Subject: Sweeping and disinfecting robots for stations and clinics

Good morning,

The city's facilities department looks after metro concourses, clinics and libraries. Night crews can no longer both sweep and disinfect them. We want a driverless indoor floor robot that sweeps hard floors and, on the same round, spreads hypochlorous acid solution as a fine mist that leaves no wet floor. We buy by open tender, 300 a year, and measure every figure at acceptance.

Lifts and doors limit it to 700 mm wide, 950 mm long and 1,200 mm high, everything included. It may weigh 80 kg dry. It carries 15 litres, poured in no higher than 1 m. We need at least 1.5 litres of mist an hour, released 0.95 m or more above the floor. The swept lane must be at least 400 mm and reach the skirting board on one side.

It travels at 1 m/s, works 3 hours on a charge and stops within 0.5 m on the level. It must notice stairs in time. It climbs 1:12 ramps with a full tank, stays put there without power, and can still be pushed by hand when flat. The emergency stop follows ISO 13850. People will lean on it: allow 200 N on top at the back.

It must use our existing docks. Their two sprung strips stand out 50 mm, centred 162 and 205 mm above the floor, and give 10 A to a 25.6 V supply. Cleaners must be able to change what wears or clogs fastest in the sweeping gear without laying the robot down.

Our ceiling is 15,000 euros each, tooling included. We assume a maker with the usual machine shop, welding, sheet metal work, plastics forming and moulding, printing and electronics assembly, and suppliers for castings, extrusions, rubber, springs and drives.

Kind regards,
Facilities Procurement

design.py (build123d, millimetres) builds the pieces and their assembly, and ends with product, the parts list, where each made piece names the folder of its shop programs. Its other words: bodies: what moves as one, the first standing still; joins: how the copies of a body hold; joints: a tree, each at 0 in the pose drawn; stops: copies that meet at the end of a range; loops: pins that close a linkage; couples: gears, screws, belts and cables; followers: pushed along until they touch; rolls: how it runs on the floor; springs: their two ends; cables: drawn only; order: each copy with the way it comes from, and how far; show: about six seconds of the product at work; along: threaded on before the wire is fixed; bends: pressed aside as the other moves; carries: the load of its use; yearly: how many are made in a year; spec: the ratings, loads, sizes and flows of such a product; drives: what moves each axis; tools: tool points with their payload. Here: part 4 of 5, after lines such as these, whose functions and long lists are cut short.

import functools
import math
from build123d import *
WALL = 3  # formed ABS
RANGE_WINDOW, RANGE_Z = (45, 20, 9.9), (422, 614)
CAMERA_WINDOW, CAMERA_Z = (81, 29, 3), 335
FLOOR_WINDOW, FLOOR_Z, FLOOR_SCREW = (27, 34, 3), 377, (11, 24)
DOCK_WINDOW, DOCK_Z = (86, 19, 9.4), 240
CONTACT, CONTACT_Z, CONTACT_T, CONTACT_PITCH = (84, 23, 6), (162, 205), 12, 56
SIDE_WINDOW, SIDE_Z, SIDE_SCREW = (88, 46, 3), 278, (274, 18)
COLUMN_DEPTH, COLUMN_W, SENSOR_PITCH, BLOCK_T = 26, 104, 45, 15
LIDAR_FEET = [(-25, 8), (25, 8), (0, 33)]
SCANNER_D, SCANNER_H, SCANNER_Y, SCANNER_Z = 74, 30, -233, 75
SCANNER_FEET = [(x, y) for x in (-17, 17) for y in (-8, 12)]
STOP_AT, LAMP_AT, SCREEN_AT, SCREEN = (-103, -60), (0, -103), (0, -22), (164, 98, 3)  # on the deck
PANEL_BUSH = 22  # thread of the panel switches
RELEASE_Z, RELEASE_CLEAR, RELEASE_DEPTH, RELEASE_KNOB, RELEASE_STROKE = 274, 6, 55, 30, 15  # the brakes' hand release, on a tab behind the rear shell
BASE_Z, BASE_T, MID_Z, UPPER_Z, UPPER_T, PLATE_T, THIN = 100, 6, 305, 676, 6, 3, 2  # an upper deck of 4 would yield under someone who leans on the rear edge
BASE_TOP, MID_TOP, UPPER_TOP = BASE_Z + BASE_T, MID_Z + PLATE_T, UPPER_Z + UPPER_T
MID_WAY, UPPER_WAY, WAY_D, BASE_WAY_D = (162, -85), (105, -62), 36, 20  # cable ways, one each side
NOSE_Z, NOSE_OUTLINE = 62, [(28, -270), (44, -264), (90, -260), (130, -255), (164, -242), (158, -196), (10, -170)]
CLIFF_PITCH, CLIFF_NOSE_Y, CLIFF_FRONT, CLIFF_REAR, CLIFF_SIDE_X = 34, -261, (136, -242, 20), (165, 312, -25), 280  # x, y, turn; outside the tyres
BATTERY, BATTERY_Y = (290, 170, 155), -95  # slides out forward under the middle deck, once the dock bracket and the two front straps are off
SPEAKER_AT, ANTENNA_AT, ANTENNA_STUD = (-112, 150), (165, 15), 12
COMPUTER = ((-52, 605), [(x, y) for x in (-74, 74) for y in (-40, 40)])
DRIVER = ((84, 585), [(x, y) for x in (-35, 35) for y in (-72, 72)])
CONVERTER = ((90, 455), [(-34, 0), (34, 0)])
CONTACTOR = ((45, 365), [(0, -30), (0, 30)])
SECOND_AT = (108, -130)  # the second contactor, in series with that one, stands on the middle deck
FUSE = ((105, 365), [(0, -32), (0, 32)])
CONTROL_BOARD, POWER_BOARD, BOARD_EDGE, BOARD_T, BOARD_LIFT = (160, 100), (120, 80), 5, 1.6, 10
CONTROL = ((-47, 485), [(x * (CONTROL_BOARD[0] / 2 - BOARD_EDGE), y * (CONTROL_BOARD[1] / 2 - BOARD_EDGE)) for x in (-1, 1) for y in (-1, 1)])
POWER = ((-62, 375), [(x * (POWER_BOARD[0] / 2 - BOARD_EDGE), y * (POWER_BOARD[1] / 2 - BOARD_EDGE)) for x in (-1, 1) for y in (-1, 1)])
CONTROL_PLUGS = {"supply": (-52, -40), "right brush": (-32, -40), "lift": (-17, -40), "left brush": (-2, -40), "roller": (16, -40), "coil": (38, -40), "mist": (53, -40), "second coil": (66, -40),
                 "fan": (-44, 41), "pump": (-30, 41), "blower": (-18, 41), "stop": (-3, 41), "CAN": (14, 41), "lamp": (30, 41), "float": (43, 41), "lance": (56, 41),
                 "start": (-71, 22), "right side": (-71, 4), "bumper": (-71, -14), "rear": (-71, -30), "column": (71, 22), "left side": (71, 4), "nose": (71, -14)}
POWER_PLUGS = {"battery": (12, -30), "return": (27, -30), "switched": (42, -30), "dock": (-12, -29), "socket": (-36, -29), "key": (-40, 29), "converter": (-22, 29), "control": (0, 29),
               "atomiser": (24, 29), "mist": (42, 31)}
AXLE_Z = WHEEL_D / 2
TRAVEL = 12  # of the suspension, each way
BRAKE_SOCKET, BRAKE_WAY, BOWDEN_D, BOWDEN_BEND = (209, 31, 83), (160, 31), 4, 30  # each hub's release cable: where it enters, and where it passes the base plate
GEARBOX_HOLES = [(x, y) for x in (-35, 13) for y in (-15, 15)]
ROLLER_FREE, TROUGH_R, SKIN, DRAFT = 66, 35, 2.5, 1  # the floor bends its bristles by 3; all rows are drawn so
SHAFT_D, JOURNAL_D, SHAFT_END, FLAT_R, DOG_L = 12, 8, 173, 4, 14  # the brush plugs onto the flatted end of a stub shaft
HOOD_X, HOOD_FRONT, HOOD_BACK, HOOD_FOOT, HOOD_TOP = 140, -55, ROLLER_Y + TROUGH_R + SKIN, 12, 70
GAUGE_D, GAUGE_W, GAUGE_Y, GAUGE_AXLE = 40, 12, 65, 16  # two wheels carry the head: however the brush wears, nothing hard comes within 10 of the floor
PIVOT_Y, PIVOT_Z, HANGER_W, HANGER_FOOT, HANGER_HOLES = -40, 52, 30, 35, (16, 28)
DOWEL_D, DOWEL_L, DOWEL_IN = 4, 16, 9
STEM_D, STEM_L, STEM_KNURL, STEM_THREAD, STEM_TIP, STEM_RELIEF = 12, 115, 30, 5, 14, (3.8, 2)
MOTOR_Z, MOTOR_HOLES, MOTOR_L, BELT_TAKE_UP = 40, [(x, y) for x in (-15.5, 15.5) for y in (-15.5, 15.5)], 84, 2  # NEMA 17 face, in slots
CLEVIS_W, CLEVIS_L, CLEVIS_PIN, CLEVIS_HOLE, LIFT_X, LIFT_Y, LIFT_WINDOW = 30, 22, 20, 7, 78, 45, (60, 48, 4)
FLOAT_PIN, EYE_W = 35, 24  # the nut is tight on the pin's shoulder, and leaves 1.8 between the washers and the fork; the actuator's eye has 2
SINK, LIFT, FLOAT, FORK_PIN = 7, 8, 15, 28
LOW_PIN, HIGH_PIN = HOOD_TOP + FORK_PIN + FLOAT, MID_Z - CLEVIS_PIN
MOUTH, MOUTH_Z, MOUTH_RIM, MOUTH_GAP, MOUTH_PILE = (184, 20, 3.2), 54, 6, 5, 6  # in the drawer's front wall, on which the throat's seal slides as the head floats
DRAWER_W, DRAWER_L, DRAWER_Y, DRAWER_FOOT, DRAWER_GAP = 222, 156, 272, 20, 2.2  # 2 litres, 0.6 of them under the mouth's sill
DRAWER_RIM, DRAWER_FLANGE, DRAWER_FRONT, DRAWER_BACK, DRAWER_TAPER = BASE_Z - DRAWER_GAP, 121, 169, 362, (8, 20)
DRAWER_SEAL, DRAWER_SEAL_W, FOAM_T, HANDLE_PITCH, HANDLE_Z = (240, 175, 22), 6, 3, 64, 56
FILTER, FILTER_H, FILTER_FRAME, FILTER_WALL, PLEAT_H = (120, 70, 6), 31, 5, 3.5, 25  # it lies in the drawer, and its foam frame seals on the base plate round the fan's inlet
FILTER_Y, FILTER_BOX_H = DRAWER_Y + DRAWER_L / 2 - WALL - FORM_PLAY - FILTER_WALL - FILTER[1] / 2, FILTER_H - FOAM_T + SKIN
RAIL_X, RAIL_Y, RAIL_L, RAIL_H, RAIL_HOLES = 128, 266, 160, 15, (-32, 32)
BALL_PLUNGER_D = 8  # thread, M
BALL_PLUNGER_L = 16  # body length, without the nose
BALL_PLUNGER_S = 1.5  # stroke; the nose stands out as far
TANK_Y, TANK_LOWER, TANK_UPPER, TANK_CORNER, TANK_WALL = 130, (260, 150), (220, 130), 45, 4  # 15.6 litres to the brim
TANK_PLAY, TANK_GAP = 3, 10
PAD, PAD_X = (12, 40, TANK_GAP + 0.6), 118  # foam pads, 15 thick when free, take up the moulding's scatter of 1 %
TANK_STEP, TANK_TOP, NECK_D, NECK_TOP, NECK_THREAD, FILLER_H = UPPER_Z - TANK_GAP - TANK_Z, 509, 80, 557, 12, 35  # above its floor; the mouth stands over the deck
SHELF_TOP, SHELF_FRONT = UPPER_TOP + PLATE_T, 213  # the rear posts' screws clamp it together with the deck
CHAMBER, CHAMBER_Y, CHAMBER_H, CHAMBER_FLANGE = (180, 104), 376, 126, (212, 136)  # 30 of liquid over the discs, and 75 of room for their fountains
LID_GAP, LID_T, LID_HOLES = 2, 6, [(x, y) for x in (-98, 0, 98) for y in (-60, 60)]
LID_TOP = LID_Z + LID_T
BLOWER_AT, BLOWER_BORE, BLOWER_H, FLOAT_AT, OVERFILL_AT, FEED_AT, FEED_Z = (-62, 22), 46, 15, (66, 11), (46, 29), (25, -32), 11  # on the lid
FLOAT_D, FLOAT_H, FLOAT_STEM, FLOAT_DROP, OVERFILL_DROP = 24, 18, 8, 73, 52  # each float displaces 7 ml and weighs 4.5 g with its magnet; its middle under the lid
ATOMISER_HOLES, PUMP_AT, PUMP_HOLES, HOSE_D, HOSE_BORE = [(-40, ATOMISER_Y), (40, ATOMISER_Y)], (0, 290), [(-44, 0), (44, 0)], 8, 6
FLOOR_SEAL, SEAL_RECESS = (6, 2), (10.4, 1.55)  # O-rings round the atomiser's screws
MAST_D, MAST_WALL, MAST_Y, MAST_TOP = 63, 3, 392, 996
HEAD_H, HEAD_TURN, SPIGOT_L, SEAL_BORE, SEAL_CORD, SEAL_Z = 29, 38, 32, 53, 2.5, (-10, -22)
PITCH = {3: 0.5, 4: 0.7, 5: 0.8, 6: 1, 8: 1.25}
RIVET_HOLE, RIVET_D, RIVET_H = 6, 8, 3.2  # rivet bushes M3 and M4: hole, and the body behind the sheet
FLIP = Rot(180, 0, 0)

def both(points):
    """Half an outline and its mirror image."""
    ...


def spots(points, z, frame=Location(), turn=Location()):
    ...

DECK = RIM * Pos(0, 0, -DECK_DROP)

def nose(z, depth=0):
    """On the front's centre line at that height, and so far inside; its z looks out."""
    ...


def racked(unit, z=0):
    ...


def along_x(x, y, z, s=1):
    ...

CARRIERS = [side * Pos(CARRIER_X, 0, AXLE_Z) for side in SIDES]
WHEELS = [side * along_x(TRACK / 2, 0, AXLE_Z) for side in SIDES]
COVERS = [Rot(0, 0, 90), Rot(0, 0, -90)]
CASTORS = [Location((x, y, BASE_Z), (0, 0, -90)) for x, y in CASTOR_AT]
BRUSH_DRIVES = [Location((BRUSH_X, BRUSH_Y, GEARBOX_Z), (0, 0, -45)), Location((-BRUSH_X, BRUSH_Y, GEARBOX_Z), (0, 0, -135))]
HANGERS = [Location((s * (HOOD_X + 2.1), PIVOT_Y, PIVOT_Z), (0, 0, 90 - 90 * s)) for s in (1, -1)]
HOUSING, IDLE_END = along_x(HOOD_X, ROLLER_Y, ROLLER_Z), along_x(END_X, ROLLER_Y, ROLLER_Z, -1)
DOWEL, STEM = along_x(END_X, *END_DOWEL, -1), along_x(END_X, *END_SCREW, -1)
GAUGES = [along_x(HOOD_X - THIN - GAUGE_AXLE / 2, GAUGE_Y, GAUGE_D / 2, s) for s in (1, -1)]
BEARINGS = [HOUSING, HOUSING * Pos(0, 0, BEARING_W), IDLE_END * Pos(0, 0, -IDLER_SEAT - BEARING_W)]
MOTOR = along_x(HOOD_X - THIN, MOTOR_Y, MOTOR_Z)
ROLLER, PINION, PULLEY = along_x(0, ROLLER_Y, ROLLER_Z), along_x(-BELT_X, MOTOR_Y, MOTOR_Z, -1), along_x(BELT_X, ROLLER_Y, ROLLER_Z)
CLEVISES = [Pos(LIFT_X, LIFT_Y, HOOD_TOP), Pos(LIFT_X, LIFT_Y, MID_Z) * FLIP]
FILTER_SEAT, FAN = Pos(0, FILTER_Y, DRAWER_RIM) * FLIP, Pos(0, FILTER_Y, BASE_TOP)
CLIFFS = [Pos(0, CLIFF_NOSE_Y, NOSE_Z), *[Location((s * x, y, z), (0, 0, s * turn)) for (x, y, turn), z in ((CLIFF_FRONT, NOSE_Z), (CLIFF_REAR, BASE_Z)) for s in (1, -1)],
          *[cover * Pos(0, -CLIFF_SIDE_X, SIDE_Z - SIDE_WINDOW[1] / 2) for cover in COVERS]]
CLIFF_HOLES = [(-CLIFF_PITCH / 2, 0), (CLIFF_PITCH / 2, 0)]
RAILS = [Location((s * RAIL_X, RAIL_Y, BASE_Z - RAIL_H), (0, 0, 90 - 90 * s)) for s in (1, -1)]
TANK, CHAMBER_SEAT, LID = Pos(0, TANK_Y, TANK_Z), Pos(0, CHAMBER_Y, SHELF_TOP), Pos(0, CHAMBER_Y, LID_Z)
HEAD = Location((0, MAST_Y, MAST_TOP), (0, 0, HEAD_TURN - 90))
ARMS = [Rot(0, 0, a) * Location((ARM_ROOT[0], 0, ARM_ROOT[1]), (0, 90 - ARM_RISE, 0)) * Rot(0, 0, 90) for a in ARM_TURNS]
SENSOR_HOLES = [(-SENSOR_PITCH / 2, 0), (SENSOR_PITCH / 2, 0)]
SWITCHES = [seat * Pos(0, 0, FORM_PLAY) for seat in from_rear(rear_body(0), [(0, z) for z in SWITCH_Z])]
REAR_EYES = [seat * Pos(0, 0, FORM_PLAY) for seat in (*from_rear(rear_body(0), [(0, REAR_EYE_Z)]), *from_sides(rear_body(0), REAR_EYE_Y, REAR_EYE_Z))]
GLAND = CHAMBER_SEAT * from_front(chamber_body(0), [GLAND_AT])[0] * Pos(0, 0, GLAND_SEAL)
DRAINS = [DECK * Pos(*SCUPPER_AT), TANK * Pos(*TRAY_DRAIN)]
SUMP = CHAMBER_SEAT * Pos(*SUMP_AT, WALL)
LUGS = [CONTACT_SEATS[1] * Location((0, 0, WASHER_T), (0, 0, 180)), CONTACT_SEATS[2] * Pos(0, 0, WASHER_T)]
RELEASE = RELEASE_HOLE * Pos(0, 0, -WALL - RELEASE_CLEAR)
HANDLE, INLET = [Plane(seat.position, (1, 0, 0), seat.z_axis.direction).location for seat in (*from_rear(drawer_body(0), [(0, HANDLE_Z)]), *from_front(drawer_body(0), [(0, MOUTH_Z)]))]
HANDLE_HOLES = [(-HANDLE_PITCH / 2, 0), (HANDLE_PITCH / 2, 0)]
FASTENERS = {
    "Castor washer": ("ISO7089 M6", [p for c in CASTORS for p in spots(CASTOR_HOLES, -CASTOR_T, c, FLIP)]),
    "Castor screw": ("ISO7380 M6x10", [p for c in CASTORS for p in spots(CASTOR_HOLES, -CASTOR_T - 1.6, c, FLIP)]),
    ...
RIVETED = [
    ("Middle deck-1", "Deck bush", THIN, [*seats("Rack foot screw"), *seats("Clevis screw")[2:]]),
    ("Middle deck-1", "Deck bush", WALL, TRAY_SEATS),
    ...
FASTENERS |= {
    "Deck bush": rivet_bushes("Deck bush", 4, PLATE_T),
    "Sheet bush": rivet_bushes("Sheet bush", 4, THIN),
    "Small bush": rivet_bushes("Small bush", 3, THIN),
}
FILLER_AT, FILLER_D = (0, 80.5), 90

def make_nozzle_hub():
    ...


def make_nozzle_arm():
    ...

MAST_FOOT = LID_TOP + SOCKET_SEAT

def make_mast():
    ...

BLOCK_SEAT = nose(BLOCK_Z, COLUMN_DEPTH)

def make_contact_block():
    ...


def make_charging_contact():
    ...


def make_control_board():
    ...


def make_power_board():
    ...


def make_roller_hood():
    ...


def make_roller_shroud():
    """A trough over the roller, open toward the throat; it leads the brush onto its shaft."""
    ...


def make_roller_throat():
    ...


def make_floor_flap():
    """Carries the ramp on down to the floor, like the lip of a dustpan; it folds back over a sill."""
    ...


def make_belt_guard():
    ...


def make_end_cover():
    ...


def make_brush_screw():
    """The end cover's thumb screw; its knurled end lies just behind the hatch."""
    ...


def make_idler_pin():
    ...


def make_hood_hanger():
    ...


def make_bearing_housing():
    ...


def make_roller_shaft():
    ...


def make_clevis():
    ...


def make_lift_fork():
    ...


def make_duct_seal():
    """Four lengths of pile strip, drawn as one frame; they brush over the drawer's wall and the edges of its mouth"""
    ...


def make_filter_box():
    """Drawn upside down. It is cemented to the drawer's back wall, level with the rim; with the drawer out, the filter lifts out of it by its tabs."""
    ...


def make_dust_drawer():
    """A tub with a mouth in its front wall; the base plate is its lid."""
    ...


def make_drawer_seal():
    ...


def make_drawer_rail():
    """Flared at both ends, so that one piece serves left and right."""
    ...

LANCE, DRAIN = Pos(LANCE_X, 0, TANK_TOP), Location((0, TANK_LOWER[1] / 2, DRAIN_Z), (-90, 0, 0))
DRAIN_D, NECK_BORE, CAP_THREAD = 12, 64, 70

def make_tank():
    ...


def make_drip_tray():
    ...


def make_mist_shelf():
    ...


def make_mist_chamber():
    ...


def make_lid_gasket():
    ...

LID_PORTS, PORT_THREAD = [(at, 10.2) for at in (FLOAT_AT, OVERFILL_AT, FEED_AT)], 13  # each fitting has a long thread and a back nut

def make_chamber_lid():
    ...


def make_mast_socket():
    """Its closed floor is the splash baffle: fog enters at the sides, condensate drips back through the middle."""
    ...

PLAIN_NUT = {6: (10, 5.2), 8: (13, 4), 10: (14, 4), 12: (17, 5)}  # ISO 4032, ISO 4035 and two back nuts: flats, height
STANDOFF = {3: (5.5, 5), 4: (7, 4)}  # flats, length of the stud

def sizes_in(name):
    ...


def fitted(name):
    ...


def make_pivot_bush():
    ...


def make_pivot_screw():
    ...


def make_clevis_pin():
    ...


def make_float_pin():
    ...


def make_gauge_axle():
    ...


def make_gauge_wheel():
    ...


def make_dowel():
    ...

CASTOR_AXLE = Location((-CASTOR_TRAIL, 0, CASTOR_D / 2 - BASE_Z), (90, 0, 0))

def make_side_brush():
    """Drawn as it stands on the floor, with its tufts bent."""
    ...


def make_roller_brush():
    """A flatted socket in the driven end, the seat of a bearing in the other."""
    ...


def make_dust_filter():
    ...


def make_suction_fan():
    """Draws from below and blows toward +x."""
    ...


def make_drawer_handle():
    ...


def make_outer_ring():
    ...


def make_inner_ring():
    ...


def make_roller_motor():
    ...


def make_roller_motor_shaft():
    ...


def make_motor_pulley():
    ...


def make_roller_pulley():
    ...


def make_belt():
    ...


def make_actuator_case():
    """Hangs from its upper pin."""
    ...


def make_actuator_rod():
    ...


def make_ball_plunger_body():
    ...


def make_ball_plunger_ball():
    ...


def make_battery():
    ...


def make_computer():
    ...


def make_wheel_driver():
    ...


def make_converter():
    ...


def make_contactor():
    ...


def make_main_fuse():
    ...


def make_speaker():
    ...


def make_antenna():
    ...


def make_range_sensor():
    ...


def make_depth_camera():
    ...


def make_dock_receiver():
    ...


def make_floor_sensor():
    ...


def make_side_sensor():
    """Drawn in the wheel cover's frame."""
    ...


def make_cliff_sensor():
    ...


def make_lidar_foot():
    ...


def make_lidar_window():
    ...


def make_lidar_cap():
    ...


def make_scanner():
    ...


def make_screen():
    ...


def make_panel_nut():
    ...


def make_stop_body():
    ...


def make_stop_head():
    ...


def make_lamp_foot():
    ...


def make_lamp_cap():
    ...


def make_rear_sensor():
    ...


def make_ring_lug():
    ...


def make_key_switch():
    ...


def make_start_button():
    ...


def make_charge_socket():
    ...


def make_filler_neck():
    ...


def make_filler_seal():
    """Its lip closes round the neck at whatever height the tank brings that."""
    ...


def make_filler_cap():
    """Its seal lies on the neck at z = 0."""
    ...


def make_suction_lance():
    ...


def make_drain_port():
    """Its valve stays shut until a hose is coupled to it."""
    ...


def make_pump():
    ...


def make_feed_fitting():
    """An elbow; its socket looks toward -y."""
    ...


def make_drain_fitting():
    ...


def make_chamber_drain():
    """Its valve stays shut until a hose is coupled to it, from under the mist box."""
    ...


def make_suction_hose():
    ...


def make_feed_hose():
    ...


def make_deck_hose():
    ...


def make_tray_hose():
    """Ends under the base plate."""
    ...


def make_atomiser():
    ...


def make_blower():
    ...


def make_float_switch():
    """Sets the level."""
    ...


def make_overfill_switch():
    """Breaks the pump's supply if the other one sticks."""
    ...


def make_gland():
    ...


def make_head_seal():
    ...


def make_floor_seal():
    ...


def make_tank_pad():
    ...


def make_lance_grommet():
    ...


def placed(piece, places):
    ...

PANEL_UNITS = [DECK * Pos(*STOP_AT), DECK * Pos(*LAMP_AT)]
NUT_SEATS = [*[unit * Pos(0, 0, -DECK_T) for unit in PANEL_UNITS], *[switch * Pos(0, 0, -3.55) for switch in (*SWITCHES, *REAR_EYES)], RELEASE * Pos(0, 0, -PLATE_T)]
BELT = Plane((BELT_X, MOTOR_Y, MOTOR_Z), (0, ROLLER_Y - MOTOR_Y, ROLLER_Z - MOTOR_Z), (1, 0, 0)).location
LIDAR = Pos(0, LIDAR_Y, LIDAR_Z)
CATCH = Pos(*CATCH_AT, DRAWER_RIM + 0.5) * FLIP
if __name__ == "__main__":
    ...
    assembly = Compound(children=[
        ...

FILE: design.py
        BRUSH_DRIVES[1] * make_side_brush(),  # Side brush-1
        Location() * make_roller_hood(),  # Roller hood-1
        *placed(make_hood_hanger(), HANGERS),  # Hood hanger
        *placed(make_pivot_bush(), [hanger * Rot(0, -90, 0) for hanger in HANGERS]),  # Pivot bush
        *placed(make_pivot_screw(), [along_x(HOOD_X + 10, PIVOT_Y, PIVOT_Z, s) for s in (1, -1)]),  # Pivot screw
        Location() * make_roller_shroud(),  # Roller shroud-1
        Location() * make_roller_throat(),  # Roller throat-1
        Location() * make_floor_flap(),  # Floor flap-1
        HOUSING * make_bearing_housing(),  # Bearing housing-1
        *placed(make_outer_ring(), BEARINGS),  # Outer ring
        *placed(make_inner_ring(), BEARINGS),  # Inner ring
        *placed(make_gauge_wheel(), GAUGES),  # Gauge wheel
        *placed(make_gauge_axle(), [gauge * Pos(0, 0, -GAUGE_AXLE / 2) * FLIP for gauge in GAUGES]),  # Gauge axle
        Location() * make_end_cover(),  # End cover-1
        DOWEL * Pos(0, 0, -DOWEL_IN) * make_dowel(),  # Dowel-1
        STEM * Pos(0, 0, PLATE_T) * make_brush_screw(),  # Brush screw-1
        IDLE_END * FLIP * make_idler_pin(),  # Idler pin-1
        ROLLER * make_roller_shaft(),  # Roller shaft-1
        ROLLER * make_roller_brush(),  # Roller brush-1
        MOTOR * make_roller_motor(),  # Roller motor-1
        MOTOR * make_roller_motor_shaft(),  # Roller motor shaft-1
        PINION * make_motor_pulley(),  # Motor pulley-1
        PULLEY * make_roller_pulley(),  # Roller pulley-1
        BELT * make_belt(),  # Belt-1
        Location() * make_belt_guard(),  # Belt guard-1
        CLEVISES[0] * make_lift_fork(),  # Lift fork-1
        CLEVISES[1] * make_clevis(),  # Clevis-1
        along_x(LIFT_X + FLOAT_PIN / 2, LIFT_Y, LOW_PIN) * make_float_pin(),  # Float pin-1
        along_x(LIFT_X + CLEVIS_W / 2, LIFT_Y, HIGH_PIN) * make_clevis_pin(),  # Clevis pin-1
        Pos(LIFT_X, LIFT_Y, HIGH_PIN) * make_actuator_case(),  # Actuator case-1
        Pos(LIFT_X, LIFT_Y, LOW_PIN) * make_actuator_rod(),  # Actuator rod-1
        INLET * Pos(0, 0, MOUTH_GAP - MOUTH_PILE) * make_duct_seal(),  # Duct seal-1
        FILTER_SEAT * make_filter_box(),  # Filter box-1
        Pos(0, FILTER_Y, DRAWER_RIM + FOAM_T - FILTER_H) * make_dust_filter(),  # Dust filter-1
        FAN * make_suction_fan(),  # Suction fan-1
        Location() * make_dust_drawer(),  # Dust drawer-1
        Pos(0, DRAWER_Y, DRAWER_RIM) * make_drawer_seal(),  # Drawer seal-1
        HANDLE * Pos(0, 0, 1) * make_drawer_handle(),  # Drawer handle-1
        *placed(make_drawer_rail(), RAILS),  # Drawer rail
        CATCH * make_ball_plunger_body(),  # Catch body-1
        CATCH * make_ball_plunger_ball(),  # Catch ball-1
        # mist path
        Pos(0, TANK_Y, MID_TOP) * make_drip_tray(),  # Drip tray-1
        TANK * make_tank(),  # Tank-1
        TANK * Pos(0, 0, NECK_TOP) * make_filler_neck(),  # Filler neck-1
        TANK * Pos(0, 0, NECK_TOP + FILLER_H) * make_filler_cap(),  # Filler cap-1
        DECK * Pos(*FILLER_AT) * make_filler_seal(),  # Filler seal-1
        *placed(make_drain_fitting(), DRAINS),  # Drain fitting
        Location() * make_deck_hose(),  # Deck hose-1
        Location() * make_tray_hose(),  # Tray hose-1
        *placed(make_tank_pad(), spots(both([(PAD_X, TANK_Y)]), UPPER_Z - TANK_GAP / 2)),  # Tank pad
        TANK * LANCE * Pos(0, 0, -TANK_WALL) * make_lance_grommet(),  # Lance grommet-1
        TANK * LANCE * make_suction_lance(),  # Suction lance-1
        TANK * DRAIN * make_drain_port(),  # Drain port-1
        Location() * make_mist_shelf(),  # Mist shelf-1
        Pos(*PUMP_AT, SHELF_TOP) * make_pump(),  # Pump-1
        Location() * make_suction_hose(),  # Suction hose-1
        Location() * make_feed_hose(),  # Feed hose-1
        CHAMBER_SEAT * make_mist_chamber(),  # Mist chamber-1
        *placed(make_floor_seal(), spots(ATOMISER_HOLES, WALL + SEAL_RECESS[1] / 2, CHAMBER_SEAT)),  # Floor seal
        CHAMBER_SEAT * Pos(0, 0, WALL) * make_atomiser(),  # Atomiser-1
        CHAMBER_SEAT * Pos(0, 0, CHAMBER_H + (LID_GAP - FOAM_T) / 2) * make_lid_gasket(),  # Lid gasket-1
        LID * make_chamber_lid(),  # Chamber lid-1
        LID * Pos(*BLOWER_AT, LID_T) * make_blower(),  # Blower-1
        LID * Pos(*FLOAT_AT) * make_float_switch(),  # Float switch-1
        LID * Pos(*OVERFILL_AT) * make_overfill_switch(),  # Overfill switch-1
        LID * Pos(*FEED_AT, LID_T) * make_feed_fitting(),  # Feed fitting-1
        GLAND * make_gland(),  # Gland-1
        SUMP * make_chamber_drain(),  # Chamber drain-1
        Pos(0, MAST_Y, LID_TOP) * make_mast_socket(),  # Mast socket-1
        Pos(0, MAST_Y, MAST_FOOT) * make_mast(),  # Mast-1
        HEAD * make_nozzle_hub(),  # Nozzle hub-1
        *placed(make_nozzle_arm(), [HEAD * arm for arm in ARMS]),  # Nozzle arm
        *placed(make_head_seal(), [HEAD * Pos(0, 0, z) for z in SEAL_Z]),  # Head seal
        # electrics
        Pos(0, BATTERY_Y, BASE_TOP + THIN) * make_battery(),  # Battery-1
        racked(COMPUTER) * make_computer(),  # Computer-1
        racked(DRIVER) * make_wheel_driver(),  # Wheel driver-1
        racked(CONVERTER) * make_converter(),  # Converter-1
        *placed(make_contactor(), [racked(CONTACTOR), Pos(*SECOND_AT, MID_TOP)]),  # Contactor
        racked(FUSE) * make_main_fuse(),  # Main fuse-1
        racked(CONTROL, BOARD_LIFT) * make_control_board(),  # Control board-1
        racked(POWER, BOARD_LIFT) * make_power_board(),  # Power board-1
        BLOCK_SEAT * make_contact_block(),  # Contact block-1
        *placed(make_charging_contact(), [nose(z, COLUMN_DEPTH - BLOCK_T) for z in CONTACT_Z]),  # Charging contact
        *placed(make_ring_lug(), LUGS),  # Ring lug
        *placed(make_range_sensor(), [nose(z, COLUMN_DEPTH) for z in RANGE_Z]),  # Range sensor
        nose(CAMERA_Z, COLUMN_DEPTH) * make_depth_camera(),  # Depth camera-1
        nose(FLOOR_Z, COLUMN_DEPTH) * make_floor_sensor(),  # Floor sensor-1
        nose(DOCK_Z, COLUMN_DEPTH) * make_dock_receiver(),  # Dock receiver-1
        *placed(make_side_sensor(), COVERS),  # Side sensor
        *placed(make_cliff_sensor(), CLIFFS),  # Cliff sensor
        *placed(make_rear_sensor(), REAR_EYES),  # Rear sensor
        LIDAR * make_lidar_foot(),  # Lidar foot-1
        LIDAR * make_lidar_window(),  # Lidar window-1
        LIDAR * make_lidar_cap(),  # Lidar cap-1
        Pos(0, SCANNER_Y, SCANNER_Z) * make_scanner(),  # Scanner-1
        Pos(*SPEAKER_AT, BASE_TOP) * make_speaker(),  # Speaker-1
        *placed(make_antenna(), spots(both([ANTENNA_AT]), UPPER_TOP)),  # Antenna
        DECK * Pos(*SCREEN_AT) * make_screen(),  # Screen-1
        PANEL_UNITS[0] * make_stop_body(),  # Stop body-1
        PANEL_UNITS[0] * make_stop_head(),  # Stop head-1
        PANEL_UNITS[1] * make_lamp_foot(),  # Lamp foot-1
        PANEL_UNITS[1] * make_lamp_cap(),  # Lamp cap-1
        SWITCHES[0] * make_key_switch(),  # Key switch-1
        SWITCHES[1] * make_start_button(),  # Start button-1
        SWITCHES[2] * make_charge_socket(),  # Charge socket-1
        *placed(make_panel_nut(), NUT_SEATS),  # Panel nut
        # fasteners
        *fitted("Castor washer"),  # Castor washer
        *fitted("Castor screw"),  # Castor screw
        *fitted("Lower post foot screw"),  # Lower post foot screw
        *fitted("Lower post head screw"),  # Lower post head screw
        *fitted("Upper post foot screw"),  # Upper post foot screw
        *fitted("Upper post head screw"),  # Upper post head screw
        *fitted("Clamp screw"),  # Clamp screw
        *fitted("Rod foot screw"),  # Rod foot screw
        *fitted("Rod head screw"),  # Rod head screw
        *fitted("Bridge screw"),  # Bridge screw
        *fitted("Gearbox screw"),  # Gearbox screw
        *fitted("Cradle screw"),  # Cradle screw
        *fitted("Brush set screw"),  # Brush set screw
        *fitted("Hanger screw"),  # Hanger screw
        *fitted("Pivot nut"),  # Pivot nut
        *fitted("Housing screw"),  # Housing screw
        *fitted("Guard screw"),  # Guard screw
        *fitted("Thumb screw"),  # Thumb screw
        *fitted("Idler screw"),  # Idler screw
        *fitted("Shroud screw"),  # Shroud screw
        *fitted("Throat screw"),  # Throat screw
        *fitted("Gauge nut"),  # Gauge nut
        *fitted("Fan screw"),  # Fan screw
        *fitted("Handle washer"),  # Handle washer
        *fitted("Handle screw"),  # Handle screw
        *fitted("Pinion set screw"),  # Pinion set screw
        *fitted("Pulley set screw"),  # Pulley set screw
        *fitted("Motor screw"),  # Motor screw
        *fitted("Clevis screw"),  # Clevis screw
        *fitted("Clevis nut"),  # Clevis nut
        *fitted("Float washer"),  # Float washer
        *fitted("Rail screw"),  # Rail screw
        *fitted("Drawer stop"),  # Drawer stop
        *fitted("Catch nut"),  # Catch nut
        *fitted("Nose standoff"),  # Nose standoff
        *fitted("Nose screw"),  # Nose screw
        *fitted("Scanner screw"),  # Scanner screw
        *fitted("Cliff screw"),  # Cliff screw
        *fitted("Strap screw"),  # Strap screw
        *fitted("Foot screw"),  # Foot screw
        *fitted("Speaker screw"),  # Speaker screw
        *fitted("Column foot screw"),  # Column foot screw
        *fitted("Column head screw"),  # Column head screw
        *fitted("Sensor screw"),  # Sensor screw
        *fitted("Dock screw"),  # Dock screw
        *fitted("Block screw"),  # Block screw
        *fitted("Contact sleeve"),  # Contact sleeve
        *fitted("Contact washer"),  # Contact washer
        *fitted("Contact screw"),  # Contact screw
        *fitted("Window screw"),  # Window screw
        *fitted("Side sensor screw"),  # Side sensor screw
        *fitted("Rack foot screw"),  # Rack foot screw
        *fitted("Rack head screw"),  # Rack head screw
        *fitted("Unit screw"),  # Unit screw
        *fitted("Second contactor screw"),  # Second contactor screw
        *fitted("Board standoff"),  # Board standoff
        *fitted("Board screw"),  # Board screw
        *fitted("Lidar spacer"),  # Lidar spacer
        *fitted("Lidar screw"),  # Lidar screw
        *fitted("Antenna nut"),  # Antenna nut
        *fitted("Tray washer"),  # Tray washer
        *fitted("Tray screw"),  # Tray screw
        *fitted("Shelf screw"),  # Shelf screw
        *fitted("Shelf nut"),  # Shelf nut
        *fitted("Pump screw"),  # Pump screw
        *fitted("Atomiser screw"),  # Atomiser screw
        *fitted("Chamber standoff"),  # Chamber standoff
        *fitted("Lid spacer"),  # Lid spacer
        *fitted("Lid screw"),  # Lid screw
        *fitted("Fitting nut"),  # Fitting nut
        *fitted("Gland nut"),  # Gland nut
        *fitted("Blower screw"),  # Blower screw
        *fitted("Cover screw"),  # Cover screw
        *fitted("Front shell screw"),  # Front shell screw
        *fitted("Rear shell screw"),  # Rear shell screw
        *fitted("Collar screw"),  # Collar screw
        *fitted("Skirt screw"),  # Skirt screw
        *fitted("Skirt peg"),  # Skirt peg
        *fitted("Rear skirt screw"),  # Rear skirt screw
        *fitted("Box washer"),  # Box washer
        *fitted("Box screw"),  # Box screw
        *fitted("Panel screw"),  # Panel screw
        *fitted("Rear panel screw"),  # Rear panel screw
        *fitted("Deck bush"),  # Deck bush
        *fitted("Sheet bush"),  # Sheet bush
        *fitted("Small bush"),  # Small bush
    ])


# ================================================================ product
def made(name, material, finish, **more):
    return {name: {"folder": name.lower().replace(" ", "_"), "material": material, "finish": finish, **more}}


def bought(name, what, material, finish, grams, *threads, **more):
    return {name: {"bought": what, "material": material, "finish": finish, "grams": grams, **({"threads": list(threads)} if threads else {}), **more}}


def xyz(point):
    return [round(v, 3) for v in (point.position if isinstance(point, Location) else Vector(point))]


def normal(place):
    return xyz(place.z_axis.direction)


def thread(d, place, length, male=False, pitch=None):
    """A thread that runs down the z of that place."""
    return {"male": male, "d": d, "pitch": pitch or PITCH[d], "from": xyz(place), "to": xyz(place * Pos(0, 0, -length))}


def tapped(d, points, z, length, turn=FLIP):
    return [thread(d, place, length) for place in spots(points, z, turn=turn)]

def fastener(name):
    what = FASTENERS[name][0]
    if name == "Blower screw":  # A4: their tips stand in the fog
        return {name: {"bought": what, "material": "stainless steel 316", "finish": "stainless steel"}}
    if what.startswith("ISO"):
        return {name: {"bought": what}}
    if what.startswith("sealing"):
        return bought(name, what, "rubber EPDM", "black rubber", 0.1)
    if what.startswith("spacer"):
        material = what.split()[-1]
        return bought(name, what, material, "white plastic", 0.1) if material == "nylon" else bought(name, what, material, material, 3 if material == "brass" else 2)
    d, length = sizes_in(what)
    if what.startswith("knurled"):
        return bought(name, what, "stainless steel", "stainless steel", 8, thread(d, Location(), length, True))
    if what.startswith("back nut"):
        return bought(name, what, what.split()[-1], "white plastic", 1, thread(d, Pos(0, 0, PLAIN_NUT[d][1]), PLAIN_NUT[d][1], pitch={10: 1, 12: 1.5}[d]))
    if what.startswith("rivet"):
        return bought(name, what, "steel", "zinc steel", 1.3, thread(d, Pos(0, 0, RIVET_H), RIVET_H + length))
    return bought(name, what, "stainless steel", "stainless steel", round(0.0062 * length * STANDOFF[d][0] ** 2, 1),
                  thread(d, Location(), STANDOFF[d][1], True), thread(d, Pos(0, 0, length), 2 * d))


def copies(name, *numbers):
    return [f"{name}-{n}" for n in numbers or range(1, len(FASTENERS[name][1]) + 1)]


def bushes_of(host):
    hosts = {name: [copy for copy, kind, _, screws in RIVETED if kind == name for _ in screws] for name in ("Deck bush", "Sheet bush", "Small bush")}
    return {name: [n for n, copy in enumerate(listed, 1) if copy == host] for name, listed in hosts.items() if host in listed}


WHITE, FRAME, BLACK, STEEL = "#f4f4f2 paint", "dark grey paint", "black plastic", "mild steel S235"
HUB_MOTOR = "brushless hub motor 200 x 44, 24 V 200 W, 7 N m at 105 rpm, Hall sensors and 1024 line encoder, spring-applied brake 6 N m with cable release, 24 V 10 W, polyurethane tyre"
CASTOR = "plate castor 100 high, ball race swivel, grey wheel 75 x 25, 75 kg"
GEAR_MOTOR = "flat worm gear motor 58 x 40, 24 V 20 W, 80 rpm, 1 N m, flatted shaft 8 x 20"
ROLLER_MOTOR = "brushless motor 42 mm, 24 V 60 W, 3000 rpm, IP54, with built-in driver and stall cut-out"
ACTUATOR = "electric linear actuator 24 V, 200 N, 10 mm/s, stroke 15, with end switches"
PULL_CONTROL = "self-returning pull control for two Bowden cables, stroke 15, 60 N, for a 22 mm hole, with NC contact 24 V 3 A"
PLUNGER = "stainless ball plunger M8, 16 long, ball 4.5, 15 to 30 N"
STOP_BUTTON = "latching emergency stop button, round body for a 22 mm hole, head 30, 2 NC, 24 V 3 A, IP65"
LIDAR_UNIT = "lidar, 16 beams, 95 x 63, 12 V 8 W, Ethernet"
LAMP = "signal lamp 46 mm, 24 V 2 W, for a 22 mm hole, IP65"
BUSH_THREAD = thread(PANEL_BUSH, Location(), 13, True, 1.5)
SENSOR_THREADS = tapped(3, SENSOR_HOLES, 0, 7)
PULLEY_THREADS = [thread(3, along_x(hub / 2, 0, 8), (hub - bore) / 2) for hub, bore in ((16, 5), (20, JOURNAL_D))]

PIECES = [
    *[made(name, "ABS", WHITE) for name in ("Front shell", "Rear shell", "Front panel", "Rear panel", "Collar", "Front skirt", "Rear skirt", "Brush hatch", "Wheel cover", "Right wheel cover", "Mist box")],
    *[made(name, STEEL, FRAME) for name in ("Base plate", "Middle deck", "Upper deck", "Nose plate", "Shell foot", "Sensor column", "Dock bracket", "Electronics plate", "Battery tray",
                                            "Battery strap", "Suspension bridge", "Axle cap", "Brush cradle", "Roller hood", "Hood hanger", "End cover", "Clevis", "Lift fork", "Mist shelf")],
    *[made(name, "aluminium 6063-T6", "aluminium") for name in ("Lower post", "Upper post")],
    made("Roller shroud", "aluminium 6063-T6", "aluminium", threads=[thread(STEM_THREAD, STEM, STEM_TIP)]),
    *[made(name, "PA12", BLACK) for name in ("Roller throat", "Belt guard")],
    made("Filter box", "ABS", BLACK),
    *[made(name, "aluminium 6061-T6", "aluminium") for name in ("Wheel carrier", "Bearing housing")],
    *[made(name, "stainless steel 303", "stainless steel") for name in ("Guide rod", "Roller shaft", "Idler pin")],
    made("Brush screw", "stainless steel 303", "stainless steel", threads=[thread(STEM_THREAD, Pos(0, 0, -STEM_RELIEF[1]), STEM_TIP - STEM_RELIEF[1], True)]),
    *[made(name, "ABS", "dark grey plastic") for name in ("Dust drawer", "Drip tray", "Mist chamber")],
    *[made(name, "PVC", "white plastic") for name in ("Chamber lid", "Mast socket", "Mast", "Nozzle hub")],
    *[made(name, "FR4", "green") for name in ("Control board", "Power board")],
    made("Floor flap", "rubber EPDM", "black rubber"),
    made("Drawer seal", "foam", "black rubber"),  # soft polyurethane with a sliding skin
    made("Lid gasket", "foam", "black rubber"),  # closed-cell EPDM
    made("Deck", "acrylic", BLACK),
    made("Suspension spring", "spring steel", "zinc steel"),
    made("Tank", "HDPE", "#e8e8e0 plastic"),
    made("Nozzle arm", "PC", "#e4eaee plastic"),
    *[made(name, "acetal (POM)", BLACK) for name in ("Contact block", "Drawer rail")],
    made("Charging contact", "brass C360", "brass"),
    bought("Bumper", "safety switch edge 22 x 9, 400 long, self-adhesive, 24 V", "rubber", "black rubber", 80),
    bought("Grommet", "rubber grommet 30 in a 36 hole, 3 mm panel", "rubber", "black rubber", 5),
    bought("Upper grommet", "rubber grommet 30 in a 36 hole, 6 mm panel", "rubber", "black rubber", 5),
    bought("Base grommet", "rubber grommet 14 in a 20 hole, 6 mm panel", "rubber", "black rubber", 2.5),
    bought("Nose grommet", "rubber grommet 9 in a 12 hole, 2 mm panel", "rubber", "black rubber", 0.5),
    bought("Lance grommet", "tank grommet 18 in a 24 hole, EPDM", "rubber EPDM", "black rubber", 3),
    bought("Filler seal", "membrane grommet for an 80 pipe in a 90 hole, 5 mm panel, EPDM", "rubber EPDM", "black rubber", 12),
    bought("Tank pad", "foam pad 40 x 12, 15 thick when free, closed-cell EPDM, self-adhesive", "foam", "black rubber", 1),
    bought("Battery pad", "foam pad 24 x 16 x 3, closed-cell EPDM, self-adhesive", "foam", "black rubber", 0.2),
    bought("Guide bush", "flanged sintered bush 12 x 18 x 12, flange 24", "sintered bronze", "bronze", 14),
    bought("Pivot bush", "flanged sintered bush 8 x 12 x 8, flange 16", "sintered bronze", "bronze", 4),
    bought("Hub stator", HUB_MOTOR, "steel", "steel", 1950),
    bought("Hub rotor", HUB_MOTOR, "aluminium", "black paint", 1250),
    bought("Tyre", HUB_MOTOR, "polyurethane", "dark grey rubber", 550),
    bought("Release body", PULL_CONTROL, "zinc", "zinc steel", 110, BUSH_THREAD),
    bought("Release knob", PULL_CONTROL, "PA6", "yellow plastic", 25),
    bought("Castor plate", CASTOR, "zinc steel", "zinc steel", 153),
    bought("Castor fork", CASTOR, "zinc steel", "zinc steel", 194),
    bought("Castor wheel", CASTOR, "polyurethane", "dark grey rubber", 87),
    bought("Brush gearbox", GEAR_MOTOR, "zinc", "zinc steel", 390, *tapped(4, GEARBOX_HOLES, 0, 6)),
    bought("Brush spindle", GEAR_MOTOR, "steel", "steel", 19),
    bought("Side brush", "side brush 200 mm, nylon bristles, bore 8", "nylon", BLACK, 90, thread(4, along_x(12, 0, -9), 8)),
    bought("Roller brush", f"roller brush 60 x 272 on the floor, {ROLLER_FREE} across when free, nylon bristles in chevron rows, flatted socket 12, seat for a 608", "nylon", BLACK, 250),
    bought("Dust filter", "pleated dust filter 120 x 70 x 31, class M, in a foam frame with two pull tabs", "foam", "#d8d4c8 plastic", 30),
    bought("Duct seal", "self-adhesive woven pile strip 6 x 6, polypropylene", "fabric", "dark grey rubber", 3),
    bought("Suction fan", "radial fan 97 x 94 x 33, 24 V 30 W, 25 l/s, 900 Pa", "PBT", BLACK, 180),
    bought("Drawer handle", "bow handle 8, centres 64, M4", "aluminium", "aluminium", 14, *tapped(4, HANDLE_HOLES, 0, 10)),
    bought("Pivot screw", "shoulder screw ISO 7379 8 x 10, M6", "steel", "blackened steel", 11, thread(6, Pos(0, 0, -10), 11, True)),
    bought("Clevis pin", "shoulder screw ISO 7379 6 x 30, M5", "steel", "blackened steel", 11, thread(5, Pos(0, 0, -CLEVIS_W), 9.5, True)),
    bought("Float pin", "shoulder screw ISO 7379 6 x 35, M5", "steel", "blackened steel", 12, thread(5, Pos(0, 0, -FLOAT_PIN), 9.5, True)),
    bought("Gauge axle", "shoulder screw ISO 7379 8 x 16, M6", "steel", "blackened steel", 13, thread(6, Pos(0, 0, -GAUGE_AXLE), 11, True)),
    bought("Gauge wheel", "wheel 40 with plain bore 8, nylon hub, non-marking polyurethane tread, 20 kg", "polyurethane", "dark grey rubber", 17),
    {"Dowel": {"bought": f"ISO2338 {DOWEL_D}x{DOWEL_L}"}},
    {"Outer ring": {"bought": "BEARING 608 2RS"}, "Inner ring": {"bought": "BEARING 608 2RS"}},
    bought("Roller motor", ROLLER_MOTOR, "aluminium", "black paint", 620, *tapped(3, MOTOR_HOLES, 0, 5, Location())),
    bought("Roller motor shaft", ROLLER_MOTOR, "steel", "steel", 13),
    bought("Motor pulley", "GT2 timing pulley with hub, 16 teeth, 7 wide, bore 5", "aluminium", "aluminium", 6, PULLEY_THREADS[0]),
    bought("Roller pulley", "GT2 timing pulley with hub, 48 teeth, 7 wide, bore 8", "aluminium", "aluminium", 22, PULLEY_THREADS[1]),
    bought("Belt", "timing belt round-tooth 2 mm, 6 wide, endless, 280 long, 140 teeth", "rubber", "black rubber", 2.2, flexible=True),
    bought("Actuator case", ACTUATOR, "aluminium", "aluminium", 330),
    bought("Actuator rod", ACTUATOR, "stainless steel", "chrome", 90),
    bought("Catch body", PLUNGER, "stainless steel", "stainless steel", 4.8, thread(BALL_PLUNGER_D, Location(), BALL_PLUNGER_L, True)),
    bought("Catch ball", PLUNGER, "stainless steel", "stainless steel", 0.4),
    bought("Filler neck", "spin-weld tank neck 80, inside thread 70 x 4, HDPE", "HDPE", "#e8e8e0 plastic", 55, thread(CAP_THREAD, Pos(0, 0, FILLER_H), NECK_THREAD + 2, pitch=4)),
    bought("Filler cap", "vented flush tank cap, thread 70 x 4, with EPDM seal", "PP", BLACK, 35, thread(CAP_THREAD, Location(), NECK_THREAD, True, 4)),
    bought("Suction lance", "suction lance 500 long, PVDF, stem 19, with strainer, 24 V low level switch and push-in socket 8", "PVDF", "white plastic", 80),
    bought("Drain port", "spin-weld drain port 12, HDPE, with self-sealing hose coupling, EPDM seals", "HDPE", BLACK, 5),
    bought("Pump", "diaphragm pump 24 V 6 W, 0.3 l/min, EPDM valves, push-in sockets 8", "PP", BLACK, 160),
    bought("Suction hose", "polyurethane hose 8 x 6", "TPU", "white rubber", 8, flexible=True, tube=HOSE_D),
    bought("Feed hose", "polyurethane hose 8 x 6", "TPU", "white rubber", 6, flexible=True, tube=HOSE_D),
    bought("Deck hose", "polyurethane hose 8 x 6", "TPU", "white rubber", 20, flexible=True, tube=HOSE_D),
    bought("Tray hose", "polyurethane hose 8 x 6", "TPU", "white rubber", 6, flexible=True, tube=HOSE_D),
    bought("Feed fitting", "bulkhead push-in elbow 8, M10 x 1, PP, with face seal", "PP", "white plastic", 5, thread(10, Location(), PORT_THREAD, True, 1)),
    bought("Drain fitting", "flush drain fitting M12 x 1.5, PP, with face seal and push-in socket 8", "PP", BLACK, 2, thread(12, Location(), PORT_THREAD, True, 1.5)),
    bought("Chamber drain", "solvent-weld drain port 12, ABS, with self-sealing hose coupling", "ABS", BLACK, 3),
    bought("Atomiser", "submersible ultrasonic atomiser, 6 discs, 1.7 MHz, 24 V 150 W, with driver and dry-run cut-out", "stainless steel 316", "stainless steel", 620,
           *tapped(4, ATOMISER_HOLES, SEAL_RECESS[1], 9 - SEAL_RECESS[1])),
    bought("Blower", "fan 50 x 50 x 15, 24 V 6 W, IP68", "PBT", BLACK, 35),
    *[bought(name, f"float switch 24 V 0.5 A, PP, float {FLOAT_D}, stem {drop + 17} long, M10 x 1, fitted from inside, with face seal", "PP", "white plastic", 12,
             thread(10, Pos(0, 0, PORT_THREAD), PORT_THREAD, True, 1)) for name, drop in (("Float switch", FLOAT_DROP), ("Overfill switch", OVERFILL_DROP))],
    bought("Gland", "long-thread cable gland M12 x 1.5, nylon, with face seal", "PA6", BLACK, 4, thread(12, Location(), PORT_THREAD, True, 1.5)),
    {"Head seal": {"bought": "ORING 53x2.5", "material": "rubber FKM", "finish": "black rubber"}},
    {"Floor seal": {"bought": "ORING 6x2", "material": "rubber FKM", "finish": "black rubber"}},
    bought("Battery", "lithium iron phosphate battery 25.6 V 40 Ah, 60 A, with protection board and thermistor", "ABS", "#24508c plastic", 10500),
    bought("Computer", "fanless computer 12 V 25 W, Ethernet, USB, CAN, Wi-Fi, inertial sensor", "aluminium", "black paint", 850),
    bought("Wheel driver", "servo driver for two hub motors, 24 V, 2 x 15 A, 30 A peak, two brake outputs 0.5 A, CAN", "aluminium", "black paint", 430),
    bought("Converter", "DC converter 24 V to 12 V, 10 A", "aluminium", "aluminium", 260),
    bought("Contactor", "DC contactor 80 A, coil 24 V 3 W", "PA6", BLACK, 220),
    bought("Main fuse", "bolt-down fuse 50 A 32 V in its holder", "PA6", BLACK, 70),
    bought("Range sensor", "ultrasonic range sensor 45 x 20, 5 V", "ABS", "#2a2c2e plastic", 25, *SENSOR_THREADS),
    bought("Depth camera", "depth camera 90 x 29, USB, 5 V 3 W", "aluminium", "#16181a plastic", 75, *SENSOR_THREADS),
    bought("Floor sensor", "time-of-flight floor sensor 27 x 34, 8 x 8 zones, 45 degree field, optics inclined by 38 degrees, 5 V", "ABS", "#d8dad6 plastic", 30, *SENSOR_THREADS,
           *tapped(3, [(s * FLOOR_SCREW[0], FLOOR_SCREW[1]) for s in (1, -1)], COLUMN_DEPTH - WALL - 0.45, 7.5, Location())),
    bought("Dock receiver", "infrared docking receiver 86 x 19, 5 V", "ABS", "#3a3028 plastic", 35, *SENSOR_THREADS),
    bought("Side sensor", "ultrasonic side sensor 88 x 46, 5 V", "ABS", "#16181a plastic", 70, *tapped(3, [(s * SIDE_SCREW[1], -SIDE_SCREW[0]) for s in (1, -1)], MID_Z, 7, Location()),
           *tapped(3, [(x, -CLIFF_SIDE_X) for x, _ in CLIFF_HOLES], SIDE_Z - SIDE_WINDOW[1] / 2, 7)),
    bought("Cliff sensor", "infrared time-of-flight cliff sensor, 3 degree beam, 5 V", "ABS", BLACK, 8),
    bought("Rear sensor", "ultrasonic range sensor for a 22 mm hole, 70 degree beam, 5 V", "ABS", "#2a2c2e plastic", 15, BUSH_THREAD),
    bought("Ring lug", "insulated ring lug DIN 46237 4-2.5", "copper", "copper", 1),
    bought("Lidar foot", LIDAR_UNIT, "aluminium", "aluminium", 300, *tapped(4, LIDAR_FEET, 0, 8)),
    bought("Lidar window", LIDAR_UNIT, "PC", "#0b4f63 plastic", 400),
    bought("Lidar cap", LIDAR_UNIT, "aluminium", "aluminium", 100),
    bought("Scanner", "laser scanner 74 x 30, 5 V 2 W", "PC", BLACK, 170, *tapped(3, SCANNER_FEET, NOSE_Z + THIN - SCANNER_Z, 6)),
    bought("Speaker", "boxed speaker 8 ohm 5 W", "ABS", BLACK, 90),
    bought("Antenna", "rod antenna 2.4 GHz, stud M6", "ABS", BLACK, 12, thread(6, Location(), ANTENNA_STUD, True)),
    bought("Screen", "touch screen 7 inch, 12 V 5 W, with bonding flange", "glass", "#0c0d10 plastic", 260),
    bought("Stop body", STOP_BUTTON, "PA6", BLACK, 42, BUSH_THREAD),
    bought("Stop head", STOP_BUTTON, "PA6", "red plastic", 9),
    bought("Lamp foot", LAMP, "PC", "#4a3426 plastic", 35, BUSH_THREAD),
    bought("Lamp cap", LAMP, "PC", "#e6ddd0 plastic", 15),
    bought("Key switch", "key switch 22 mm, 24 V 10 A", "PA6", "chrome", 55, BUSH_THREAD),
    bought("Start button", "push button 22 mm, 24 V 2 A", "stainless steel", "stainless steel", 30, BUSH_THREAD),
    bought("Charge socket", "charging socket 22 mm, 2 pins, 30 V 20 A", "zinc", "chrome", 30, BUSH_THREAD),
    bought("Panel nut", "panel nut M22 x 1.5", "PA6", "grey plastic", 4, thread(PANEL_BUSH, Location(), 6, pitch=1.5)),
    *[fastener(name) for name in FASTENERS],
]

X, Y, Z = [1, 0, 0], [0, 1, 0], [0, 0, 1]
SIDE_NAMES = ("left", "right")
CASTOR_NAMES = ("front left", "front right", "rear left", "rear right")

BODIES = {
    "chassis": ["Base plate-1"],
    **{f"{side} carrier": [f"Wheel carrier-{k + 1}", f"Axle cap-{k + 1}", f"Hub stator-{k + 1}", *[f"{name}-{4 * k + n}" for name in ("Guide bush", "Clamp screw") for n in (1, 2, 3, 4)]]
       for k, side in enumerate(SIDE_NAMES)},
    **{f"{side} wheel": [f"Hub rotor-{k}", f"Tyre-{k}"] for k, side in enumerate(SIDE_NAMES, 1)},
    **{f"{corner} fork": [f"Castor fork-{k}"] for k, corner in enumerate(CASTOR_NAMES, 1)},
    **{f"{corner} castor": [f"Castor wheel-{k}"] for k, corner in enumerate(CASTOR_NAMES, 1)},
    "left spindle": ["Brush spindle-1"],
    "side brush": ["Brush spindle-2", "Side brush-1", "Brush set screw-1"],
    "roller head": ["Roller hood-1", *[copy for name, numbers in bushes_of("Roller hood-1").items() for copy in copies(name, *numbers)],
                    "Roller shroud-1", "Dowel-1", "Brush screw-1", "Roller throat-1", "Duct seal-1", "Floor flap-1",
                    "Roller motor-1", "Belt-1", "Belt guard-1", "Lift fork-1", "Bearing housing-1", "End cover-1", "Idler pin-1", "Inner ring-3", *copies("Clevis screw", 1, 2),
                    *[copy for name in ("Motor screw", "Housing screw", "Guard screw", "Gauge nut", "Idler screw", "Shroud screw", "Throat screw") for copy in copies(name)],
                    *[f"{name}-{k}" for name in ("Pivot screw", "Pivot nut", "Outer ring", "Gauge axle") for k in (1, 2)]],
    **{f"{side} gauge wheel": [f"Gauge wheel-{k}"] for k, side in enumerate(SIDE_NAMES, 1)},
    "lift pin": ["Float pin-1", "Clevis nut-1", *copies("Float washer")],
    "roller": ["Roller shaft-1", "Roller brush-1", "Roller pulley-1", "Pulley set screw-1", "Inner ring-1", "Inner ring-2", "Outer ring-3"],
    "roller motor": ["Roller motor shaft-1", "Motor pulley-1", "Pinion set screw-1"],
    "actuator": ["Actuator case-1"],
    "actuator rod": ["Actuator rod-1"],
    "drawer": ["Dust drawer-1", "Drawer seal-1", "Drawer handle-1", *copies("Handle washer"), *copies("Handle screw"), "Filter box-1", "Dust filter-1"],
    "catch ball": ["Catch ball-1"],
    "nozzle head": ["Nozzle hub-1", *copies("Nozzle arm", 1, 2, 3), *copies("Head seal", 1, 2)],
    "stop head": ["Stop head-1"],
    "release knob": ["Release knob-1"],
}


def joint(name, kind, on, moves, at, axis, **more):
    return {"name": name, "type": kind, "on": on, "moves": moves, "at": xyz(at), "axis": axis, **more}


JOINTS = [
    *[joint(f"{side} suspension", "slide", "chassis", f"{side} carrier", at, Z, range=[-TRAVEL, TRAVEL]) for side, at in zip(SIDE_NAMES, CARRIERS)],
    *[joint(f"{side} wheel", "hinge", f"{side} carrier", f"{side} wheel", at, X) for side, at in zip(SIDE_NAMES, WHEELS)],
    *[joint(f"{corner} swivel", "hinge", "chassis", f"{corner} fork", at, Z) for corner, at in zip(CASTOR_NAMES, CASTORS)],
    *[joint(f"{corner} castor", "hinge", f"{corner} fork", f"{corner} castor", at * CASTOR_AXLE, X) for corner, at in zip(CASTOR_NAMES, CASTORS)],
    joint("left spindle", "hinge", "chassis", "left spindle", BRUSH_DRIVES[0], Z),
    joint("side brush", "hinge", "chassis", "side brush", BRUSH_DRIVES[1], Z),
    # Lift and float set both swings through the loop: the head turns from -4.6 to 5.6 degrees, the actuator by 4; they have no range of their own
    joint("head swing", "hinge", "chassis", "roller head", (0, PIVOT_Y, PIVOT_Z), X),
    joint("actuator swing", "hinge", "chassis", "actuator", (LIFT_X, LIFT_Y, HIGH_PIN), X),
    joint("roller lift", "slide", "actuator", "actuator rod", (LIFT_X, LIFT_Y, LOW_PIN), Z, range=[-SINK, LIFT], after={"head float.slide": 0}),
    joint("head float", "turn-slide", "roller head", "lift pin", (LIFT_X, LIFT_Y, LOW_PIN), [0, 0, -1], about=X, range={"slide": [0, FLOAT], "turn": [-30, 30]}, after={"roller lift": -SINK},
          holds_by="load"),  # the floor carries the head
    *[joint(f"{side} gauge wheel", "hinge", "roller head", f"{side} gauge wheel", at, X) for side, at in zip(SIDE_NAMES, GAUGES)],
    joint("roller", "hinge", "roller head", "roller", ROLLER, X),
    joint("roller motor", "hinge", "roller head", "roller motor", MOTOR, X),
    joint("drawer", "slide", "chassis", "drawer", (0, RAIL_Y, DRAWER_RIM), Y, range=[0, RAIL_Y + RAIL_L / 2 - DRAWER_FRONT], comes_out=True, holds_by=["Catch ball-1", "Dust drawer-1"]),
    joint("catch", "slide", "chassis", "catch ball", CATCH, Z, range=[0, BALL_PLUNGER_S]),
    joint("nozzle", "hinge", "chassis", "nozzle head", HEAD, Z, holds_by=["Head seal-1", "Mast-1"], lifts_off=True),
    joint("stop button", "slide", "chassis", "stop head", PANEL_UNITS[0], xyz(-DECK.z_axis.direction), range=[0, 5], holds_by=["Stop head-1", "Stop body-1"]),
    joint("brake release", "slide", "chassis", "release knob", RELEASE, normal(RELEASE), range=[0, RELEASE_STROKE], holds_by=["Release knob-1", "Release body-1"]),
]

JOINS = [
    *[[f"Guide bush-{n + 1}", f"Wheel carrier-{n // 4 + 1}", "press"] for n in range(8)],
    *[[f"Pivot bush-{k}", f"Hood hanger-{k}", "press"] for k in (1, 2)],
    # A bush's serrations are pressed into the sheet, and its rim is then riveted over, flush
    *[[copy, host, "press"] for host in dict.fromkeys(entry[0] for entry in RIVETED) for name, numbers in bushes_of(host).items() for copy in copies(name, *numbers)],
    *[[f"Inner ring-{k}", "Roller shaft-1", "press"] for k in (1, 2)], ["Outer ring-3", "Roller brush-1", "press"], ["Inner ring-3", "Idler pin-1", "press"],
    ["Dowel-1", "Roller shroud-1", "press"], *[[f"Base grommet-{k}", "Base plate-1", "snap"] for k in (1, 2, 3, 4)],
    *[[f"{ring}-{k}", plate + "-1", "snap"] for ring, plate in (("Grommet", "Middle deck"), ("Upper grommet", "Upper deck")) for k in (1, 2)],
    ["Nose grommet-1", "Nose plate-1", "snap"], ["Lance grommet-1", "Tank-1", "snap"], ["Suction lance-1", "Lance grommet-1", "press"],
    *[[f"Tank pad-{k}", "Upper deck-1", "glue"] for k in (1, 2)],
    *[[f"Battery pad-{k}", f"Battery strap-{k}", "glue"] for k in (1, 2, 3, 4)],
    ["Filler seal-1", "Deck-1", "snap"], ["Dust filter-1", "Filter box-1", "press"],
    *[[fitting, "Tank-1", "weld"] for fitting in ("Filler neck-1", "Drain port-1")],
    *[[f"Nozzle arm-{k}", "Nozzle hub-1", "glue"] for k in (1, 2, 3)],
    *[[first + "-1", second + "-1", "glue"] for first, second in (("Deck", "Collar"), ("Screen", "Deck"), ("Bumper", "Front skirt"), ("Drawer seal", "Dust drawer"), ("Chamber drain", "Mist chamber"),
                                                                   ("Mast", "Mast socket"), ("Mast socket", "Chamber lid"), ("Filter box", "Dust drawer"), ("Duct seal", "Roller throat"))],
    # The collet of each push-in socket grips its hose, and an O-ring seals it
    *[[hose + "-1", socket + "-1", "press"] for hose, socket in (("Suction hose", "Suction lance"), ("Suction hose", "Pump"), ("Feed hose", "Pump"), ("Feed hose", "Feed fitting"))],
    ["Deck hose-1", "Drain fitting-1", "press"], ["Tray hose-1", "Drain fitting-2", "press"],
]


def cable(d, colour, *run, bend=None):
    """A lead along straight runs with bends of 3.3 diameters or of that radius; a body's name before a point means that the point moves with that body."""
    stops = [(stop[0], Vector(stop[1])) if isinstance(stop[0], str) else ("chassis", Vector(stop)) for stop in map(tuple, run)]
    ways = [(q - p).normalized() for (_, p), (_, q) in zip(stops, stops[1:])]
    through = [(*stops[0], ways[0])]
    for (body, corner), u, v in zip(stops[1:], ways, ways[1:]):
        reach = (bend or 3.3 * d) * math.tan(math.radians(u.get_angle(v)) / 2)
        through += [(body, corner - u * reach, u), (body, corner + v * reach, v)]
    through.append((*stops[-1], ways[-1]))
    return {"d": d, "finish": f"{colour} rubber", "through": [[body, xyz(point), xyz(heading)] for body, point, heading in through]}


def plug(unit, at, depth, y):
    """Out of a socket on the electronics plate, as far as y."""
    start = (racked(unit) * Pos(*at, depth)).position
    return [start, Vector(start.X, y, start.Z)]


def control(name, y):
    return plug(CONTROL, CONTROL_PLUGS[name], BOARD_LIFT + BOARD_T, y)


def power(name, y, high=0):
    return plug(POWER, POWER_PLUGS[name], BOARD_LIFT + BOARD_T + high, y)


def computer(side, z, y):
    return plug(COMPUTER, (56 * side, z), 52, y)


def driver(side, z, y):
    return plug(DRIVER, (39 * side, z), 35, y)


def second_contactor(x, y):
    """Down into a socket of the contactor on the middle deck."""
    return [(SECOND_AT[0] + x, SECOND_AT[1] + y, MID_TOP + high) for high in (92, 56)]


def trunk(start, x, z):
    """Across to a cable way, and along it to z."""
    return [*start, (x, start[1].Y, start[1].Z), (x, start[1].Y, z)]


def link(first, second):
    return [*first, *second[::-1]]


def behind(z, x=0):
    """Into the back of a sensor on the column."""
    return [(nose(z, depth) * Pos(x, 0)).position for depth in (COLUMN_DEPTH + 22, COLUMN_DEPTH)]


def under_deck(at, depth):
    return [(DECK * Pos(*at, -below)).position for below in (depth + 25, depth)]


def wheel_lead(s, side, z):
    x, y = s * MID_WAY[0], MID_WAY[1] + 8
    return cable(6.5, "black", *trunk(driver(-1, z, y), x, 190), (x, -35, 160), (f"{side} carrier", (s * 155, 0, 160)), (f"{side} carrier", (s * 155, 0, AXLE_Z)), (f"{side} carrier", (s * 190, 0, AXLE_Z)))


def release_cable(s, side):
    """The Bowden cable from a hub's brake to the pull control."""
    (socket, y, z), x, end = BRAKE_SOCKET, s * (BRAKE_WAY[0] - 2), [(RELEASE * Pos(0, 0, -RELEASE_DEPTH - out)).position + (s * 4, 0, 0) for out in (65, 0)]
    return cable(BOWDEN_D, "black", (f"{side} carrier", (s * (socket + 5), y, z)), (f"{side} carrier", (x, y, z)), (x, y, 215), (s * 122, 118, 235), *end, bend=BOWDEN_BEND)


def brush_lead(drive, name, x):
    return cable(3, "black", *trunk(control(name, MID_WAY[1] - 3), x, 88), *[(drive * Pos(-96, math.copysign(10, x), z)).position for z in (36, 18)])


def side_leads(s, name):
    """To a side sensor, and on from it to the cliff sensors beside the tyre and behind the rear castor."""
    x, z, face, low, rear = s * (MID_WAY[0] + 9), MID_Z - 15, s * (SIDE_SCREW[0] - 12), SIDE_Z - SIDE_WINDOW[1] / 2 - 8, CLIFFS[3 + (s < 0)].position
    return [cable(3, "grey", *trunk(control(name, MID_WAY[1] + 1), x, z), (x, 0, z), (face, 0, z)),
            cable(3, "grey", (face, 0, low + 24), (face - s * 16, 0, low + 24), (face - s * 16, 0, low), (s * (CLIFF_SIDE_X - 8), 0, low)),
            cable(3, "grey", (face, 16, z), (s * 154, 16, z), (s * 154, 190, z), (s * 154, 190, 128), (rear.X, rear.Y, 128), rear)]
